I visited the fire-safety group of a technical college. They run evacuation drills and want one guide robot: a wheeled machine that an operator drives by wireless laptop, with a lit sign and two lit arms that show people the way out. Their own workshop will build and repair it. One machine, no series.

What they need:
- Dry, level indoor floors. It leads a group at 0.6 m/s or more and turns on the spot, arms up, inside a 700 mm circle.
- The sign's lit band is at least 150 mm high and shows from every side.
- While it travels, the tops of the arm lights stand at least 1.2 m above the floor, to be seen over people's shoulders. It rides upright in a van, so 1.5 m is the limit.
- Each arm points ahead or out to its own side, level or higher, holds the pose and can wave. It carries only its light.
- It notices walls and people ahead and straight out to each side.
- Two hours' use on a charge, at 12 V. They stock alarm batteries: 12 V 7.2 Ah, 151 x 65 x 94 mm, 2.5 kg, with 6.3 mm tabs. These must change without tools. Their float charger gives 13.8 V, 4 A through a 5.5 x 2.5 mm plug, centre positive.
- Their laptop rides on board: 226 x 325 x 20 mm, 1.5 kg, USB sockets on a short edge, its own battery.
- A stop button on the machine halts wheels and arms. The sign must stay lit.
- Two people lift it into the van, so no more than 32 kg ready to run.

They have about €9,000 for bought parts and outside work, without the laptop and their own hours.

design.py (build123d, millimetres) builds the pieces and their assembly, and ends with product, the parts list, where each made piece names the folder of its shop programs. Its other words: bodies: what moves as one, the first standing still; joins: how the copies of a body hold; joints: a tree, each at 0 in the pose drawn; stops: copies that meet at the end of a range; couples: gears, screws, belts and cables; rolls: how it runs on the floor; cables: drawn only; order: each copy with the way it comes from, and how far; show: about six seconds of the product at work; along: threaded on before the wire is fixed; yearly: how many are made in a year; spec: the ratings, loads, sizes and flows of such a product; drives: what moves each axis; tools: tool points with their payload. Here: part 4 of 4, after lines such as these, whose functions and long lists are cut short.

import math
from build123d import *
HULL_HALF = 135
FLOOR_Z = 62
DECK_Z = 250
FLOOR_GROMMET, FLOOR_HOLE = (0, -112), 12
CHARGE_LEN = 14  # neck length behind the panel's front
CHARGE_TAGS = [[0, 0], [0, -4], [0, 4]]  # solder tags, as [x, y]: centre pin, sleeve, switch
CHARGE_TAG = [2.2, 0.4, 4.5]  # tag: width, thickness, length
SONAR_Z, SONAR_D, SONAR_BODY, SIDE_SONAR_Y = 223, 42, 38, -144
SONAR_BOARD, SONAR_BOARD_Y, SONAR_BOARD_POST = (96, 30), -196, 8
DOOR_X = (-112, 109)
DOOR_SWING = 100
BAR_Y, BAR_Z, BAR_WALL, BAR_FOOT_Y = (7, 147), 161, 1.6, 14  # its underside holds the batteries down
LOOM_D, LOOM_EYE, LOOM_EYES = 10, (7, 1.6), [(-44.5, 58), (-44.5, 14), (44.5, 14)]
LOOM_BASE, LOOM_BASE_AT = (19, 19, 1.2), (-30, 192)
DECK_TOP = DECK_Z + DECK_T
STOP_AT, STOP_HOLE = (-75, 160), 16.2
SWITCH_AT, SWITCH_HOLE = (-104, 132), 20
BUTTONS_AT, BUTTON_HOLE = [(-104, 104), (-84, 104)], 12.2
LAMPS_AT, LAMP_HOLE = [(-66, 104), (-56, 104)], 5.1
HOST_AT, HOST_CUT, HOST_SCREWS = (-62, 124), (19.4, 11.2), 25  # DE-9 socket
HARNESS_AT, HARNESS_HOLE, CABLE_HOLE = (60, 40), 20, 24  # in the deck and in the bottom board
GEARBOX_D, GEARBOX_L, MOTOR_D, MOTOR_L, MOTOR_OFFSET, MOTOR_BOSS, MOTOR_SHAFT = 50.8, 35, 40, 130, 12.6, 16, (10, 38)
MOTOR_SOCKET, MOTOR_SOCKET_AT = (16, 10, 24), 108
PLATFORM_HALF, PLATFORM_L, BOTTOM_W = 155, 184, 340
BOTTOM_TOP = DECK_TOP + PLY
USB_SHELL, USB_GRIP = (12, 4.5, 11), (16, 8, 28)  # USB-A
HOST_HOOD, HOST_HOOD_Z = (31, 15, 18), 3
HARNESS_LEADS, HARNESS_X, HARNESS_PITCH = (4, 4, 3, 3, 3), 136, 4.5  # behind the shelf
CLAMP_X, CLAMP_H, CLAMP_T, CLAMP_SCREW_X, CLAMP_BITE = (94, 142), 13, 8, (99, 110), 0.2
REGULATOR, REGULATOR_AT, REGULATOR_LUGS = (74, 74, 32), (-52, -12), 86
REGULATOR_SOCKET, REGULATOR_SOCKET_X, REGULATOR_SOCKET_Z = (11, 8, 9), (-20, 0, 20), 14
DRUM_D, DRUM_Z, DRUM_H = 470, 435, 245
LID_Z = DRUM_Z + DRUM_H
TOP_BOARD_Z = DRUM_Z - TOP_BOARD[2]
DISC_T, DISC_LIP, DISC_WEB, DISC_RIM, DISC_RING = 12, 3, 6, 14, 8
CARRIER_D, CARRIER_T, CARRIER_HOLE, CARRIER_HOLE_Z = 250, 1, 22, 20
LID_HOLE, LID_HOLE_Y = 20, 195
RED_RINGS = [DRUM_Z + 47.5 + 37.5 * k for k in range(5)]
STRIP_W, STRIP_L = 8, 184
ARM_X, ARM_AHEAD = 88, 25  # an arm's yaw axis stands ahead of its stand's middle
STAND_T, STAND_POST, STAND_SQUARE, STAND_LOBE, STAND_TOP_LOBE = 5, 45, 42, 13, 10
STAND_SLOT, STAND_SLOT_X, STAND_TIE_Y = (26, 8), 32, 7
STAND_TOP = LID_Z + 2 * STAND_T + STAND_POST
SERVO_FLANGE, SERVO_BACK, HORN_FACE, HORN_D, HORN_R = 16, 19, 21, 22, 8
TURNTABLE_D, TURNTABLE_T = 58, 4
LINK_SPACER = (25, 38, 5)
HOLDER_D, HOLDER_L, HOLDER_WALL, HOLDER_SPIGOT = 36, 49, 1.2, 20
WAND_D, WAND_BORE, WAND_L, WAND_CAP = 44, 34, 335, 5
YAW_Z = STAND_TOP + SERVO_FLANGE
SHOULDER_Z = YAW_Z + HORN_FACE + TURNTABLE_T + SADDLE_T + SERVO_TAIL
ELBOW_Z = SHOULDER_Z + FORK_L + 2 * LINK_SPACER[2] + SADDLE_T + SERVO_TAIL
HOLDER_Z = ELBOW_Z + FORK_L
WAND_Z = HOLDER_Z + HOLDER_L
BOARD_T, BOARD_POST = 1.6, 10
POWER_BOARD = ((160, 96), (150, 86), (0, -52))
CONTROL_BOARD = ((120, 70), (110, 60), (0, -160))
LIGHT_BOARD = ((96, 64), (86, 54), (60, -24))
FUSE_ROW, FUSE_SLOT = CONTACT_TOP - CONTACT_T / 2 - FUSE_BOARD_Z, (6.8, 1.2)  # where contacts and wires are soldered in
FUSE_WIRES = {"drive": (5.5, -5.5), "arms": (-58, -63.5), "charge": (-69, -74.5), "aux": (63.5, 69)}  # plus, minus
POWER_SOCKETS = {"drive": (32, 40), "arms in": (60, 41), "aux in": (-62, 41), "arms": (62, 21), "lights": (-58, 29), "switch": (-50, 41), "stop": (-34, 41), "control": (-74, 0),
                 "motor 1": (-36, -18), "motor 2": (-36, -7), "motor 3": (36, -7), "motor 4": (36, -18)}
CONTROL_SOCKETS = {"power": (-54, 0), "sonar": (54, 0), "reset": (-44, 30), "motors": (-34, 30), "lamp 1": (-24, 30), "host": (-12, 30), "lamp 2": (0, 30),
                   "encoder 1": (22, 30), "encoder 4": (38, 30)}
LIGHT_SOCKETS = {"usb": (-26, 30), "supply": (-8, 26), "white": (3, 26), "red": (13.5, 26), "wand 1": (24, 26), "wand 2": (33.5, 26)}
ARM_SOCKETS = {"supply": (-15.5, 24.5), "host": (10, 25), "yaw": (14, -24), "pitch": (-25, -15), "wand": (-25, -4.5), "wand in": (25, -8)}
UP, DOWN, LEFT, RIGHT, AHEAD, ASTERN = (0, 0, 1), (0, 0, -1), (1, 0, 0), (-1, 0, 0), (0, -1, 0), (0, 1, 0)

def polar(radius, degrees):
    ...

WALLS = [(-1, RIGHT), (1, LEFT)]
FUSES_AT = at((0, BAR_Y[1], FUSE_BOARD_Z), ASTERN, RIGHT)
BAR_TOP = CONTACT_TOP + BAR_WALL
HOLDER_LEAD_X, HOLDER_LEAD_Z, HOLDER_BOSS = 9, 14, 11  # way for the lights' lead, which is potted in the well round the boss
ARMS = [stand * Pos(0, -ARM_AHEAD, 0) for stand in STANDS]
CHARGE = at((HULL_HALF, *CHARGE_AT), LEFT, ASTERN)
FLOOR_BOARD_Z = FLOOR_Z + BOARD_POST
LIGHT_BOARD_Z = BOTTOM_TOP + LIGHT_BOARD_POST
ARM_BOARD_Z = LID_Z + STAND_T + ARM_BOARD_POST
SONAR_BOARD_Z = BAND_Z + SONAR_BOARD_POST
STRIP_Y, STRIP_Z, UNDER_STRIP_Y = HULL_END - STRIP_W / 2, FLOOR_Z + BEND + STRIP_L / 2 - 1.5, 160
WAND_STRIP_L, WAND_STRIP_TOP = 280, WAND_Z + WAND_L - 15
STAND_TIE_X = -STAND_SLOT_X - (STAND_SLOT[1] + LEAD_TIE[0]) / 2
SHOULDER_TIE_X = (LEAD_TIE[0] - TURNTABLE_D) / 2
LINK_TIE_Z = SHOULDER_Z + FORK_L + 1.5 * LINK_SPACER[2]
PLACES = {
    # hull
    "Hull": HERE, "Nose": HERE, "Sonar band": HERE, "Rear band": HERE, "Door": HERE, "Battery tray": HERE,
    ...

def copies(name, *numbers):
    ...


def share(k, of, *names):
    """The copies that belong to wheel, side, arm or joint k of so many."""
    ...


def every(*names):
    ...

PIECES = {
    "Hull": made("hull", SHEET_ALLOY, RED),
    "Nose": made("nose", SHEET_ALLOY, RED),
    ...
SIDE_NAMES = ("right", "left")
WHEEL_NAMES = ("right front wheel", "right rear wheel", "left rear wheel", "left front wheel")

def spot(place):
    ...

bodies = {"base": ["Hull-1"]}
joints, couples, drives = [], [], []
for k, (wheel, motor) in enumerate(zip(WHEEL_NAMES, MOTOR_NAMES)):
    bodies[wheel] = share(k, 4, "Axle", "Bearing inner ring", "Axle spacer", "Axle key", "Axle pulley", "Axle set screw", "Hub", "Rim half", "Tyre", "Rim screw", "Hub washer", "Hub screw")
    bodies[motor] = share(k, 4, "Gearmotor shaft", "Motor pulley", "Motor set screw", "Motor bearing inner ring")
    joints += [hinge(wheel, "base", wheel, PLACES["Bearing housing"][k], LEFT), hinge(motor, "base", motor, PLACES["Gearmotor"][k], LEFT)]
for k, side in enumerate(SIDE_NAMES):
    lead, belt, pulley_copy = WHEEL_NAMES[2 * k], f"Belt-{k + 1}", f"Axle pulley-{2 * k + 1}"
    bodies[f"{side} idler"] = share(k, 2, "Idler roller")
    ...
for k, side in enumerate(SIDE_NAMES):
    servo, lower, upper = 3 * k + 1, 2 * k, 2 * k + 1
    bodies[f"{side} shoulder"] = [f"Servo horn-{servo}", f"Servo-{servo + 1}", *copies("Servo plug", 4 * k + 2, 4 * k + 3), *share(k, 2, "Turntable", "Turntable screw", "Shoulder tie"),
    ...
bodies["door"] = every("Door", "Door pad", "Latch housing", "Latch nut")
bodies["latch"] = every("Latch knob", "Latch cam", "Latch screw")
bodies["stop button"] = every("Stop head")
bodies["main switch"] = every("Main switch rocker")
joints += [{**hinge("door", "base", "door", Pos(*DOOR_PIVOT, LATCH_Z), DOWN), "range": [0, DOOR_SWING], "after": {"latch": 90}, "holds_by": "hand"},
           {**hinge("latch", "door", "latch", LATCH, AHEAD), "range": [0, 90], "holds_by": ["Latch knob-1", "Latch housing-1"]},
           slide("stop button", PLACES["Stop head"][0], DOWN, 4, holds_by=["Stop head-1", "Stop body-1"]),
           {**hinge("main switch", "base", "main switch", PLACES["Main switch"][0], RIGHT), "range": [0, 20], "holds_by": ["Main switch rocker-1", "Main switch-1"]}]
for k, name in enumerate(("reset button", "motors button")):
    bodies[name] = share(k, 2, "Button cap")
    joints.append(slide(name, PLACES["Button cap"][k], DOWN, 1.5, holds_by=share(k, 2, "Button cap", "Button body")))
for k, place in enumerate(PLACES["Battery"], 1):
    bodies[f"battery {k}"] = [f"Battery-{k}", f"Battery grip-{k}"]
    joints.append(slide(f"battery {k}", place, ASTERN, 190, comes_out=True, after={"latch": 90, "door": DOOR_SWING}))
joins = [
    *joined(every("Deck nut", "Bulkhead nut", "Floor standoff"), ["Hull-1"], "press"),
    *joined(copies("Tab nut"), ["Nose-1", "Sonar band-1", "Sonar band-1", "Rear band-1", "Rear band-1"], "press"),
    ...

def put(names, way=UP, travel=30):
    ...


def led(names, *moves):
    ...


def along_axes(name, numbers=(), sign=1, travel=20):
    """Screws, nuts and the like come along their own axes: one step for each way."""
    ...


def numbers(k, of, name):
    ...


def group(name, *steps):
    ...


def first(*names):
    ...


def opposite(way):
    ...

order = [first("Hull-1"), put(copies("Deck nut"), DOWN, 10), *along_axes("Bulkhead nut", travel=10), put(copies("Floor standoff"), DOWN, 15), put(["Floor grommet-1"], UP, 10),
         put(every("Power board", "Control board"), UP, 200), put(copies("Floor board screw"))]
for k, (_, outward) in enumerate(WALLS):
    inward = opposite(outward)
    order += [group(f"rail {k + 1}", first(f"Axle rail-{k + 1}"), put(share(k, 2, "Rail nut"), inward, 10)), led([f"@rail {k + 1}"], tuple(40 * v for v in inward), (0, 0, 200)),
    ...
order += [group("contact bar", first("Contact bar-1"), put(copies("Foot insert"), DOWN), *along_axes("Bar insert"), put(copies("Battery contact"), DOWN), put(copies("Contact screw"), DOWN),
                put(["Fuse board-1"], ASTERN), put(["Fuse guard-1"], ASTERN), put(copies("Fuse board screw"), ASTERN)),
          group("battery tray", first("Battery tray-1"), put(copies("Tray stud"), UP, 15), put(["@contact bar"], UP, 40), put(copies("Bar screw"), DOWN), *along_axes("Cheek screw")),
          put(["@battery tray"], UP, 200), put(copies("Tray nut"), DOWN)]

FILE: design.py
for k, (_, outward) in enumerate(WALLS):
    inward = opposite(outward)
    # The belt is looped slack over the axle pulleys, and the motor pulleys go in through it; it is drawn tight
    order += [{"put": share(k, 2, "Belt"), "in_place": "threaded"},
              group(f"motor plate {k + 1}", first(f"Motor plate-{k + 1}"), put(share(k, 2, "Motor post"), outward), put(share(k, 2, "Plate screw"), inward),
                    *[put(share(m, 4, "Gearmotor", "Gearmotor shaft"), inward, 40) for m in (2 * k, 2 * k + 1)], put(share(k, 2, "Motor screw"), outward),
                    put(share(k, 2, "Motor pulley"), outward), *along_axes("Motor set screw", numbers(k, 2, "Motor set screw"), travel=10),
                    *[put(share(m, 4, "Motor bearing inner ring", "Motor bearing outer ring"), outward, 10) for m in (2 * k, 2 * k + 1)]),
              led([f"@motor plate {k + 1}"], tuple(22 * v for v in inward), (0, 0, 100)), put(share(k, 2, "Wall screw"), outward),
              put(share(k, 2, "Idler stud", "Idler roller"), inward, 4), put(share(k, 2, "Idler washer"), outward), put(share(k, 2, "Idler screw"), outward)]
order += [put(every("Charge socket", "Charge pin"), LEFT), put(["Charge nut-1"], RIGHT, 22),
          group("nose", first("Nose-1"), *along_axes("Tab nut", (1, 2), travel=10), put(["Port cover-1"], AHEAD)), put(["@nose"], AHEAD, 60), *along_axes("Nose screw"), *along_axes("Tab screw", (1, 2)),
          group("sonar band", first("Sonar band-1"), put(["Front chin-1"], DOWN), *along_axes("Tab nut", (3, 4, 5, 6), travel=10), put(copies("Sonar standoff"), DOWN),
                put(["Sonar board-1"], UP, 60), put(copies("Sonar board screw")), *along_axes("Sonar", range(1, 7))),
          put(["@sonar band"], AHEAD, 110), *along_axes("Tab screw", (3, 4, 5, 6)), *along_axes("Sonar", (7, 8)),
          put(["Door washer-1"]),
          group("door", first("Door-1"), put(["Door pad-1"], AHEAD), put(every("Latch housing", "Latch knob"), ASTERN), put(["Latch nut-1"], AHEAD), put(["Latch cam-1"], AHEAD), put(["Latch screw-1"], AHEAD)),
          put(["@door"], UP, 200), put(["Door pivot-1"], DOWN), led(["Door pivot nut-1"], (0, 0, 8), (0, -12, 0), (0, 0, 100), (-30, 0, 0), (0, 0, 100)),
          group("rear band", first("Rear band-1"), put(["Rear chin-1"], DOWN), put(["Door stop nut-1"], UP, 10), *along_axes("Tab nut", (7, 8, 9, 10), travel=10)),
          put(["@rear band"], ASTERN, 60), *along_axes("Tab screw", (7, 8, 9, 10)), put(["Door pivot-2"]), led(["Door pivot nut-2"], (0, 0, -9), (0, -28, 0), (0, 0, 100)),
          put(["Door stop screw-1"]), *along_axes("White strip"),
          put(["Foot bar-1"], AHEAD), put(["Foot bar-2"], ASTERN), *along_axes("Foot bar screw")]
for w in range(4):
    outward = WALLS[w // 2][1]
    order += [group(f"wheel {w + 1}", first(f"Hub-{w + 1}"), put([f"Rim half-{2 * w + 1}"], outward, 40), put([f"Tyre-{w + 1}"], outward, 50), put([f"Rim half-{2 * w + 2}"], outward, 40),
                    put(share(w, 4, "Rim screw"), outward, 40)),
              put([f"@wheel {w + 1}"], outward, 60), put([f"Hub washer-{w + 1}"], outward), put([f"Hub screw-{w + 1}"], outward)]
order += [group("deck", first("Deck-1"), put(copies("Platform nut"), DOWN), put(["Deck grommet-1"]), put(every("Stop body", "Stop head")), put(["Stop nut-1"], DOWN), put(["Stop contacts-1"], DOWN),
                put(every("Main switch", "Main switch rocker")), *[put(share(k, 2, "Button body", "Button cap")) for k in range(2)], put(copies("Button nut"), DOWN),
                put(copies("Status lamp"), DOWN), put(["Host socket-1"]), put(copies("Host screw")), put(["Tie base-1"], DOWN), {"put": copies("Loom tie", 4), "in_place": "tied"}),
          {"put": copies("Loom tie", 1, 2, 3), "in_place": "tied"}, put(["@deck"], UP, 50), put(copies("Deck screw")),
          group("platform", first("Bottom board-1"), put(copies("Side board")), put(copies("Side screw"), DOWN, 50), put(["Regulator-1"]), put(copies("Regulator screw")),
                put(copies("Light board spacer")), put(["Light board-1"]), put(copies("Light board screw"))),
          put(["@platform"]), put(copies("Platform washer")), put(copies("Platform screw")), put(["Shelf-1"], AHEAD, 200), *along_axes("Shelf screw", travel=50),
          put(["Laptop mat-1"]), put(["Harness clamp-1"], ASTERN), put(copies("Clamp screw"), ASTERN), put(["Host plug-1"], UP, 10),
          group("drum", first("Top board-1"), put(copies("Bracket bolt")), put(copies("Corner bracket"), DOWN), put(copies("Bracket nut"), DOWN), put(["Drum floor-1"]), put(copies("Drum spacer")),
                put(copies("Drum washer"), DOWN), put(copies("Drum screw"), DOWN, 50), put(["Light carrier-1"], UP, 240), {"put": copies("Red strip"), "in_place": "wound"}),
          put(["@drum"], UP, 40), *along_axes("Bracket screw"), led(["Laptop-1"], (0, 0, 2), (0, -280, 0)), {"put": ["Laptop strap-1"], "in_place": "tied"}, put(copies("USB plug"), ASTERN)]
for k, side in enumerate(SIDE_NAMES):
    servo, lower, upper = 3 * k + 1, 2 * k, 2 * k + 1
    motor_of = lambda n: copies("Servo", n) + copies("Servo horn", n)
    fasten_fork = lambda j: [put(share(j, 4, "Horn screw"), LEFT), put(share(j, 4, "Pivot bush"), RIGHT), put(share(j, 4, "Pivot screw"), RIGHT)]
    order += [group(f"{side} forearm", first(f"Wand holder-{k + 1}"), put(share(k, 2, "Holder insert"), DOWN), put(share(upper, 4, "Fork"), DOWN), put(share(k, 2, "Holder screw"), DOWN, 10),
                    put(share(k, 2, "Light rod")), *along_axes("Wand strip", numbers(k, 2, "Wand strip")), put(share(k, 2, "Wand"), UP, WAND_L), put(share(k, 2, "Rod guide")), put(share(k, 2, "Wand cap"))),
              group(f"{side} upper arm", first(*share(lower, 4, "Fork")), put(share(k, 2, "Link nut"), DOWN, 10), *[put([c]) for c in share(k, 2, "Link spacer")], put(share(upper, 4, "Saddle")),
                    put(share(k, 2, "Link screw")), put(motor_of(servo + 2)), *along_axes("Saddle screw", numbers(upper, 4, "Saddle screw"))),
              group(f"{side} yaw servo", first(f"Stand top-{k + 1}"), put(motor_of(servo)), put(share(k, 2, "Yaw screw"), DOWN), put(copies("Servo plug", 4 * k + 1), DOWN),
                    put(share(k, 2, "Stand post"), DOWN), put(share(k, 2, "Post screw")), put(share(k, 2, "Turntable")), put(share(lower, 4, "Saddle")), put(share(k, 2, "Turntable screw")),
                    put(motor_of(servo + 1)), *along_axes("Saddle screw", numbers(lower, 4, "Saddle screw")), put([f"@{side} upper arm"], UP, 40), *fasten_fork(lower),
                    put([f"@{side} forearm"], UP, 40), *fasten_fork(upper), put(copies("Servo plug", *range(4 * k + 2, 4 * k + 5)), RIGHT)),
              group(f"{side} stand", first(f"Stand base-{k + 1}"), put(share(k, 2, "Stand insert")), put(share(k, 2, "Arm board standoff")), put(share(k, 2, "Arm board")), put(share(k, 2, "Arm board screw")))]
order += [group("lid", first("Drum lid-1"), put(["Lid grommet-1"]), *[put([f"@{side} {part}"], UP, 60) for side in SIDE_NAMES for part in ("stand", "yaw servo")], put(copies("Stand washer"), DOWN),
                put(copies("Stand screw"), DOWN)),
          put(["@lid"]), put(copies("Lid screw")), {"put": ["Wrap-1"], "in_place": "wound"}, {"put": copies("Rim band"), "in_place": "wound"}, *along_axes("Wrap screw"),
          put(["Seam strip-1"], ASTERN), {"put": every("Stand tie", "Shoulder tie", "Link tie"), "in_place": "tied"}]
DOOR_OPEN = {copy: (DOOR_X[1] - DOOR_X[0], DOOR_X[1], 0) for copy in bodies["door"] + bodies["latch"]}
for k in (1, 2, 3):
    order += [group(f"battery {k}", first(f"Battery-{k}"), put([f"Battery grip-{k}"], ASTERN)), {**put([f"@battery {k}"], ASTERN, 190), "aside": DOOR_OPEN}]

# ---------------------------------------------------------------- cables
# Supply: three 12 V 7.2 Ah batteries side by side on the leaf contacts, each through its own 25 A fuse to the fuse board's bus; all fuses
#   are reached through the door. A float charger (13.8 V 4 A) feeds the bus by the charge socket and a 5 A fuse; the control board watches the voltage.
#   Drive rail, 12 V, fuse 25 A (4 mm2, XT60 plug), precharged and then closed by a 30 A relay: a full bridge for each side, tripped at 12 A by a
#     comparator; a lead to each motor (6 A, VH plug, 1 mm2). Nothing else hangs on this rail, and it bears the 35 V of a robot pushed at a run.
#   Arm rail, fuse 10 A (1.5 mm2, VH plug), behind a soft-start switch: the regulator gives 11.5 V 10 A; a lead to each arm board (4.5 A, VH plug); from
#     there, each behind a 3 A fuse, one three-wire bus lead to the yaw servo (1.5 A) and one to the pitch servo and on to the elbow servo (3 A).
#   Auxiliary rail, 12 V, fuse 7.5 A (1.5 mm2, VH plug), behind the main switch (10 A): the control board (0.2 A), the stop button's two contacts,
#     and the light board (fuse 5 A), which switches the white strips (0.45 A), the red rings (2.35 A) and, by way of the arm boards, the wands (0.25 A each).
#   5 V 0.5 A, from the control board: an encoder lead to each front motor, and the sonar board with a lead to each of eight sonars.
# The stop button's first contact drops the relay; its second takes the supply off the gate drivers and opens the arm rail. The sign stays lit. No axis has a brake.
#   The control board reads both contacts and the drive rail, so it finds a welded relay, and it closes the relay again only at the motors button.
# The laptop has its own battery, a USB lead to the light board, and a USB-to-serial lead to the host socket and to each arm board.
# The platform comes off with its leads unplugged at regulator, light board and host socket, the lid at the arm boards, the deck on the loop of its loom.

LEAD, PLUS, MINUS = "black rubber", "red plastic", "black plastic"
PLUGGED = 5  # a lead ends so far above its board, inside the socket


def run(d, *corners):
    """A cable's way on the base: straight runs between the corners, bent at a little over three diameters."""
    corners = [Vector(c) for c in corners]
    ways = [(b - a).normalized() for a, b in zip(corners, corners[1:])]
    points = [(corners[0], ways[0])]
    for corner, a, b in zip(corners[1:], ways, ways[1:]):
        reach = 3.3 * d * math.tan(math.radians(a.get_angle(b)) / 2)
        points += [(corner - a * reach, a), (corner + b * reach, b)]
    return [["base", tuple(p), tuple(way)] for p, way in points + [(corners[-1], ways[-1])]]


def lead(d, *corners, finish=LEAD):
    return {"d": d, "finish": finish, "through": run(d, *corners)}


def sockets(table, middle, z):
    return {name: Vector(middle[0] + x, middle[1] + y, z + BOARD_T + PLUGGED) for name, (x, y) in table.items()}


def over(point, z):
    return Vector(Vector(point).X, Vector(point).Y, z)


def bridge(d, start, z, end, *between, finish=LEAD):
    """Straight up or down to the height z, across, and straight into the other end."""
    return lead(d, start, over(start, z), *[over(p, z) for p in between], over(end, z), end, finish=finish)


POWER = sockets(POWER_SOCKETS, POWER_BOARD[2], FLOOR_BOARD_Z)
CONTROL = sockets(CONTROL_SOCKETS, CONTROL_BOARD[2], FLOOR_BOARD_Z)
LIGHT = sockets(LIGHT_SOCKETS, LIGHT_BOARD[2], LIGHT_BOARD_Z)
MOTOR_PLUGS = [(place * Pos(0, MOTOR_OFFSET - (MOTOR_D + MOTOR_SOCKET[1]) / 2, 8 - MOTOR_SOCKET_AT)).position for place in PLACES["Gearmotor"]]
TROUGH_Z, LANE_Z = BAR_Z + BAR_WALL + 2.2, 174.5  # on the floor of the contact bar's troughs, and between them and the motors
LOOM_Z = BAR_TOP + 2 * LOOM_EYE[1] + LOOM_D / 2

# From the fuse board: each branch runs forward in a trough, under the contact bar's beam
cables = []
FUSED = {name: [(FUSES_AT * Pos(x, FUSE_ROW)).position for x in poles] for name, poles in FUSE_WIRES.items()}
for name, socket, d, pin in (("drive", "drive", 4, 3.6), ("arms", "arms in", 2.6, 2), ("aux", "aux in", 2.6, -2)):
    for s, pad, finish in zip((-1, 1), FUSED[name], (PLUS, MINUS)):
        end = POWER[socket] + Vector(s * pin, 0, 0)
        cables.append(lead(d, pad, (pad.X, 138, pad.Z), (pad.X, 120, TROUGH_Z), (pad.X, end.Y, TROUGH_Z), (pad.X, end.Y, 138), over(end, 104), end, finish=finish))
for pad, tag, finish in zip(FUSED["charge"], CHARGE_TAGS, (PLUS, MINUS)):
    end = (CHARGE * Pos(*tag, -CHARGE_LEN - CHARGE_TAG[2])).position
    cables.append(lead(2.2, pad, (pad.X, end.Y, pad.Z), (pad.X, end.Y, end.Z), end, finish=finish))

# Motors and encoders
for k, plug in enumerate(MOTOR_PLUGS, 1):
    socket = POWER[f"motor {k}"]
    if plug.Y > 0:
        cables.append(lead(3.8, plug, over(plug, LANE_Z), (plug.X, -46, LANE_Z), (plug.X, -46, 135 - 5 * k), over(socket, 110 - 2 * k), socket))
    else:
        cables += [lead(3.8, plug, over(plug, 128 - 8 * k), over(socket, 128 - 8 * k), socket),
                   bridge(3, plug + Vector(math.copysign(10, plug.X), 0, 0), 176 - 12 * k, CONTROL[f"encoder {k}"])]
cables.append(bridge(5, POWER["control"], 108, CONTROL["power"]))

# Deck panel: the wires gather in a loom, which is tied to the deck, lies in a loop on the rear chin and is tied to the contact bar
PANEL = [(2.2, SWITCH_AT, [(0, -3.5), (0, 3.5)], DECK_TOP - 21, POWER["switch"], 2),
         *[(1.5, STOP_AT, [(4.4 * s, -6.6), (4.4 * s, 6.6)], DECK_TOP - 33, POWER["stop"] + Vector(2.5 * s, 0, 0), 1.25) for s in (-1, 1)],
         *[(1.3, place, [(-2.5, 0), (2.5, 0)], DECK_TOP - 22, CONTROL[name], 1.25) for place, name in zip(BUTTONS_AT, ("reset", "motors"))],
         *[(1.3, place, [(-1.2, 0), (1.2, 0)], DECK_Z - 4.5, CONTROL[name], 1.25) for place, name in zip(LAMPS_AT, ("lamp 1", "lamp 2"))]]
WIRES = [(3, (*HOST_AT, DECK_TOP - 9), CONTROL["host"], LEAD)] + [(d, (x + dx, y + dy, z), socket + Vector(s * pin, 0, 0), finish) for d, (x, y), tabs, z, socket, pin in PANEL
                                                                  for s, (dx, dy), finish in zip((-1, 1), tabs, (PLUS, MINUS))]
LOOM_X, LOOM_TOP = LOOM_EYES[0][0], DECK_Z - LOOM_BASE[2] - 2 * LOOM_EYE[1] - LOOM_D / 2
LOOM = [(LOOM_BASE_AT[0], 146, 212), (LOOM_BASE_AT[0], 178, LOOM_TOP), (LOOM_BASE_AT[0], 210, LOOM_TOP), (40, 210, 206), (40, 134, 210), (LOOM_X, 126, 192), (LOOM_X, 92, 190), (LOOM_X, 72, LOOM_Z),
        (LOOM_X, -4, LOOM_Z)]
for k, (d, start, end, finish) in enumerate(WIRES):
    aside = polar(0 if k == 0 else 2.5 if k < 7 else 3.8, 60 * k if k < 7 else 45 * k)
    cables.append(lead(d, start, over(start, 212), *[Vector(p) + Vector(aside.X, aside.X, aside.Y) for p in LOOM], over(end, 115), end, finish=finish))

# Sonars
for k, place in enumerate(sorted(PLACES["Sonar"], key=lambda p: p.position.X)):
    back, socket = (place * Pos(0, 0, -9)).position, Vector(9.5 * (k - 3.5), SONAR_BOARD_Y - 9, SONAR_BOARD_Z + BOARD_T + 7)
    cables.append(lead(1.5, back, (place * Pos(0, 0, -17)).position, over(socket, SONAR_Z), socket))
cables.append(bridge(3, (0, SONAR_BOARD_Y + 9, SONAR_BOARD_Z + BOARD_T + 7), 232, CONTROL["sonar"]))

# Through the deck: the arms' supply, the lights' supply and the white strips' lead, tied to the contact bar
THROUGH_DECK = [Vector(HARNESS_AT) + polar(4, angle) for angle in (90, 210, 330)]
REGULATOR_ENDS = [Vector(REGULATOR_AT[0] + x, REGULATOR_AT[1] + REGULATOR[1] / 2 + REGULATOR_SOCKET[1], BOTTOM_TOP + REGULATOR_SOCKET_Z) for x in REGULATOR_SOCKET_X]
STRIP_FEED, UNDER_Z = Vector(0, 10 - UNDER_STRIP_Y + STRIP_W / 2, FLOOR_Z - 2), FLOOR_Z - 6


def up_through_deck(k, z):
    aside = polar(2.3, 90 + 120 * k)
    return [(LOOM_EYES[2][0] + aside.X, y, LOOM_Z + aside.Y) for y in (-20, THROUGH_DECK[k].Y)] + [over(THROUGH_DECK[k], height) for height in (226, z)]


cables += [lead(4, POWER["arms"], over(POWER["arms"], 130), *up_through_deck(0, 286), (20, 62, 286), (REGULATOR_ENDS[2].X, 62, REGULATOR_ENDS[2].Z), REGULATOR_ENDS[2]),
           lead(3.5, POWER["lights"], over(POWER["lights"], 130), *up_through_deck(1, 300), over(LIGHT["supply"], 300), LIGHT["supply"]),
           lead(3, LIGHT["white"], over(LIGHT["white"], 306), *up_through_deck(2, 306)[::-1], (60, -100, 130), (*FLOOR_GROMMET, 110),
                (*FLOOR_GROMMET, UNDER_Z - 7), (0, -134, UNDER_Z - 7), STRIP_FEED)]
for s in (-1, 1):
    for y, corner_y in ((10 - UNDER_STRIP_Y, -STRIP_Y), (UNDER_STRIP_Y, STRIP_Y)):
        foot = Vector(s * (HULL_HALF + 2), corner_y, STRIP_Z - STRIP_L / 2)
        cables.append(lead(3, (s * STRIP_L / 2, y, FLOOR_Z - 2), (s * (STRIP_L / 2 + 12), y, FLOOR_Z - 2), over(foot, UNDER_Z - 7), foot))
cables.append(lead(3, STRIP_FEED + Vector(30, 0, 0), (30, UNDER_STRIP_Y - STRIP_W / 2, FLOOR_Z - 2)))

# Laptop
USB = [(place * Pos(0, 0, 1 + USB_GRIP[2])).position for place in PLACES["USB plug"]]
BEHIND = USB[0].Y + 12
HOST_LEAD = Vector(HOST_AT[0] + HOST_HOOD[0] / 2, HOST_AT[1], DECK_TOP + HOST_HOOD_Z + HOST_HOOD[2] / 2)
cables += [lead(3.5, USB[0], (USB[0].X, BEHIND, USB[0].Z), (USB[0].X, BEHIND, 320), (USB[0].X, HOST_LEAD.Y, HOST_LEAD.Z), HOST_LEAD),
           lead(3.5, USB[1], (USB[1].X, BEHIND, USB[1].Z), (USB[1].X, BEHIND, 310), (USB[1].X, 80, 294), (USB[1].X, 30, LIGHT["usb"].Z + 1), LIGHT["usb"] + Vector(0, 0, 1))]

# The harness climbs through its clamp behind the shelf, enters the drum at its middle and leaves by the lid's rear
CROSS_Z = TOP_BOARD_Z - 22
LOW_HOLE_Z, HIGH_HOLE_Z = DRUM_Z + DISC_WEB + CARRIER_HOLE_Z, LID_Z - DISC_WEB - CARRIER_HOLE_Z


def riser(k, z):
    x, y = HARNESS_X - k * HARNESS_PITCH, (PLATFORM_L + HARNESS_LEADS[k] - CLAMP_BITE) / 2
    return [(x, y, z), (x, y, CROSS_Z + 3 * (k % 3))]


def to_arm(x, w, z):
    """From under the drum to the lid; x and w are the lead's place in the bundle."""
    return [(x, w, z), (x, w, HIGH_HOLE_Z - w), (x, LID_HOLE_Y + w, HIGH_HOLE_Z - w), (x, LID_HOLE_Y + w, LID_Z + 15 + w),
            (x, 150, LID_Z + 7 + w), (x, 112, LID_Z + 8 + w)]


cables.append(lead(3, LIGHT["red"], over(LIGHT["red"], 312), *riser(4, 312), (0, 7, CROSS_Z + 3), (0, 7, LOW_HOLE_Z), (0, CARRIER_D / 2 + 9, LOW_HOLE_Z), (0, CARRIER_D / 2 + 9, RED_RINGS[0] - 7),
                   (0, CARRIER_D / 2 + 2, RED_RINGS[0])))
cables += [lead(1.3, (x, CARRIER_D / 2 + 1.3, a + 2), (x, CARRIER_D / 2 + 1.3, b - 2), finish=finish) for a, b in zip(RED_RINGS, RED_RINGS[1:]) for x, finish in ((-3, PLUS), (3, MINUS))]
for k, (side, s) in enumerate(zip(SIDE_NAMES, (-1, 1))):
    x, arm = s * ARM_X, sockets(ARM_SOCKETS, (s * ARM_X, 0), ARM_BOARD_Z)
    feed, light, usb = REGULATOR_ENDS[k], LIGHT[f"wand {k + 1}"], USB[2 + k]
    into = {name: [(arm[name].X, 72, LID_Z + 11), (arm[name].X, 50, arm[name].Z + 15), over(arm[name], arm[name].Z + 15), arm[name]] for name in ("supply", "host", "wand in")}
    cables += [lead(4, feed, (feed.X, 80 - 8 * k, feed.Z), (40, 80 - 8 * k, 318), *riser(k, 318), *to_arm(2.3 * s, 3.4, CROSS_Z + 3 * k), *into["supply"]),
               lead(3.5, usb, (usb.X, BEHIND, usb.Z), (usb.X, BEHIND, CROSS_Z - 5), *to_arm(4.4 * s, -0.8, CROSS_Z - 5), *into["host"]),
               lead(3, light, over(light, 324), *riser(2 + k, 324), *to_arm(1.6 * s, -4, CROSS_Z + 6 - 6 * k), *into["wand in"])]

    # The bus lead and the wand's lead are tied to the stand, to the turntable and to the upper arm. The bow between the first two ties
    # is 155 long, and a yaw of 150 degrees takes 135 of it.
    y = -ARM_AHEAD
    shoulder, upper_arm, forearm = f"{side} shoulder", f"{side} upper arm", f"{side} forearm"
    yaw, pitch_out, pitch_in, elbow = (place.position for place in PLACES["Servo plug"][4 * k:4 * k + 4])
    on_stand, on_turntable, on_link = STAND_TOP - STAND_T - 1.5, YAW_Z + HORN_FACE + TURNTABLE_T + 1.5, x - LINK_SPACER[1] / 2 - 1.5
    bus_bow, wand_bow = ([["base", tuple(arm[name]), UP], ["base", (x + STAND_TIE_X + dx, STAND_TIE_Y - 1.5, on_stand), ASTERN], ["base", (x + STAND_TIE_X + dx, STAND_TIE_Y + 1.5, on_stand), ASTERN],
                          ["base", (x - 58 + dx, 30, STAND_TOP), (-0.4, 0.8, 0.5)], ["base", (x - 54 + dx, 48, STAND_TOP + 28), (0.4, -0.1, 1)],
                          [shoulder, (x - 34 + dx, 18, on_turntable + 6), (0.3, -1, 0)],
                          [shoulder, (x + SHOULDER_TIE_X + dx, y + 3, on_turntable), AHEAD], [shoulder, (x + SHOULDER_TIE_X + dx, y - 2, on_turntable), AHEAD]] for name, dx in (("pitch", -1.6), ("wand", 1.4)))
    past_link = [[[upper_arm, (x - 27, y + dy, LINK_TIE_Z - 12), (0.3, 0, 1)], [upper_arm, (on_link, y + dy, LINK_TIE_Z), UP]] for dy in (-2, 2)]
    entry_z = HOLDER_Z + HOLDER_LEAD_Z
    ways = [(2.5, run(2.5, yaw, over(yaw, yaw.Z - 10), over(arm["yaw"], yaw.Z - 10), arm["yaw"])),
            (2.5, bus_bow + [[shoulder, (x - 36, y - 16, on_turntable + 9), (-0.5, 0.1, 1)], [shoulder, (x - 37, y - 3, pitch_in.Z), (0.3, 1, 0)], [shoulder, tuple(pitch_in), LEFT]]),
            (2.5, [[shoulder, tuple(pitch_out), RIGHT], [shoulder, tuple(pitch_out + Vector(-17, 0, 19)), UP], [upper_arm, (x - 28, y - 2, SHOULDER_Z + 38), (0.1, 0, 1)], *past_link[0],
                   [upper_arm, tuple(elbow + Vector(-13, 0, -9)), UP], [upper_arm, tuple(elbow), LEFT]]),
            (3, wand_bow + [[shoulder, (x - 28, y - 16, on_turntable + 16), UP], [shoulder, (x - 32, y - 8, SHOULDER_Z - 4), (0, 0.3, 1)], [upper_arm, (x - 28, y + 2, SHOULDER_Z + 38), (0.1, 0, 1)], *past_link[1],
                            [upper_arm, (x - 33, y + 2, ELBOW_Z - 6), UP], [forearm, (x - 29, y, ELBOW_Z + 40), UP], [forearm, (x - 29, y, entry_z - 10), UP],
                            [forearm, (x - 19, y, entry_z), LEFT], [forearm, (x - HOLDER_LEAD_X, y, entry_z + 10), UP], [forearm, (x - HOLDER_LEAD_X, y, WAND_Z + HOLDER_SPIGOT - 6), UP],
                            [forearm, (x - 3, y, WAND_STRIP_TOP - WAND_STRIP_L + 4), UP]])]
    cables += [{"d": d, "finish": LEAD, "through": way} for d, way in ways]
    cables += [{"d": 0.8, "finish": finish, "through": [[forearm, (x - 1.9, y + 3 * t, WAND_STRIP_TOP - 2), (-0.5, t, 0)], [forearm, (x, y + 10 * t, WAND_STRIP_TOP - 2), LEFT],
                                                        [forearm, (x + 1.9, y + 3 * t, WAND_STRIP_TOP - 2), (-0.5, -t, 0)]]} for t, finish in ((-1, PLUS), (1, MINUS))]


def pointing(pitch, elbow):
    return {f"{side} {axis}": angle for side in SIDE_NAMES for axis, angle in (("pitch", pitch), ("elbow", elbow))}


product = {
    "name": "Emergency evacuation guide robot",
    "yearly": 1,
    "pieces": PIECES,
    "bodies": bodies,
    "joins": joins,
    "joints": joints,
    "stops": [{"joint": "door", "at": DOOR_SWING, "between": ["Door-1", "Door stop screw-1"]}],
    "couples": couples,
    "drives": drives,
    "tools": [{"on": f"Wand-{k + 1}", "at": spot(arm * Pos(0, 0, WAND_Z + WAND_L)), "payload_kg": 0} for k, arm in enumerate(ARMS)],
    "rolls": {"along": AHEAD, "wheels": [[wheel, f"Tyre-{k + 1}"] for k, wheel in enumerate(WHEEL_NAMES)]},
    "cables": cables,
    "order": order,
    "show": [{"light": True, "seconds": 0.3},
             {"move": {"roll": 500}, "seconds": 1.4},
             {"move": pointing(45, 15), "seconds": 1},
             {"move": pointing(50, 35), "seconds": 0.6},
             {"move": pointing(40, 0), "seconds": 0.7},
             {"move": {**pointing(20, 15), "right yaw": -75, "left yaw": 75}, "seconds": 1},
             {"move": {**pointing(-12, 12), "right yaw": -60, "left yaw": 60}, "seconds": 0.6},
             {"move": {**pointing(0, 0), "right yaw": 0, "left yaw": 0}, "seconds": 0.7}],
    "spec": {"size": [470, 508, 1360], "grams": 25000, "volts": 12, "run_hours": 2},
}
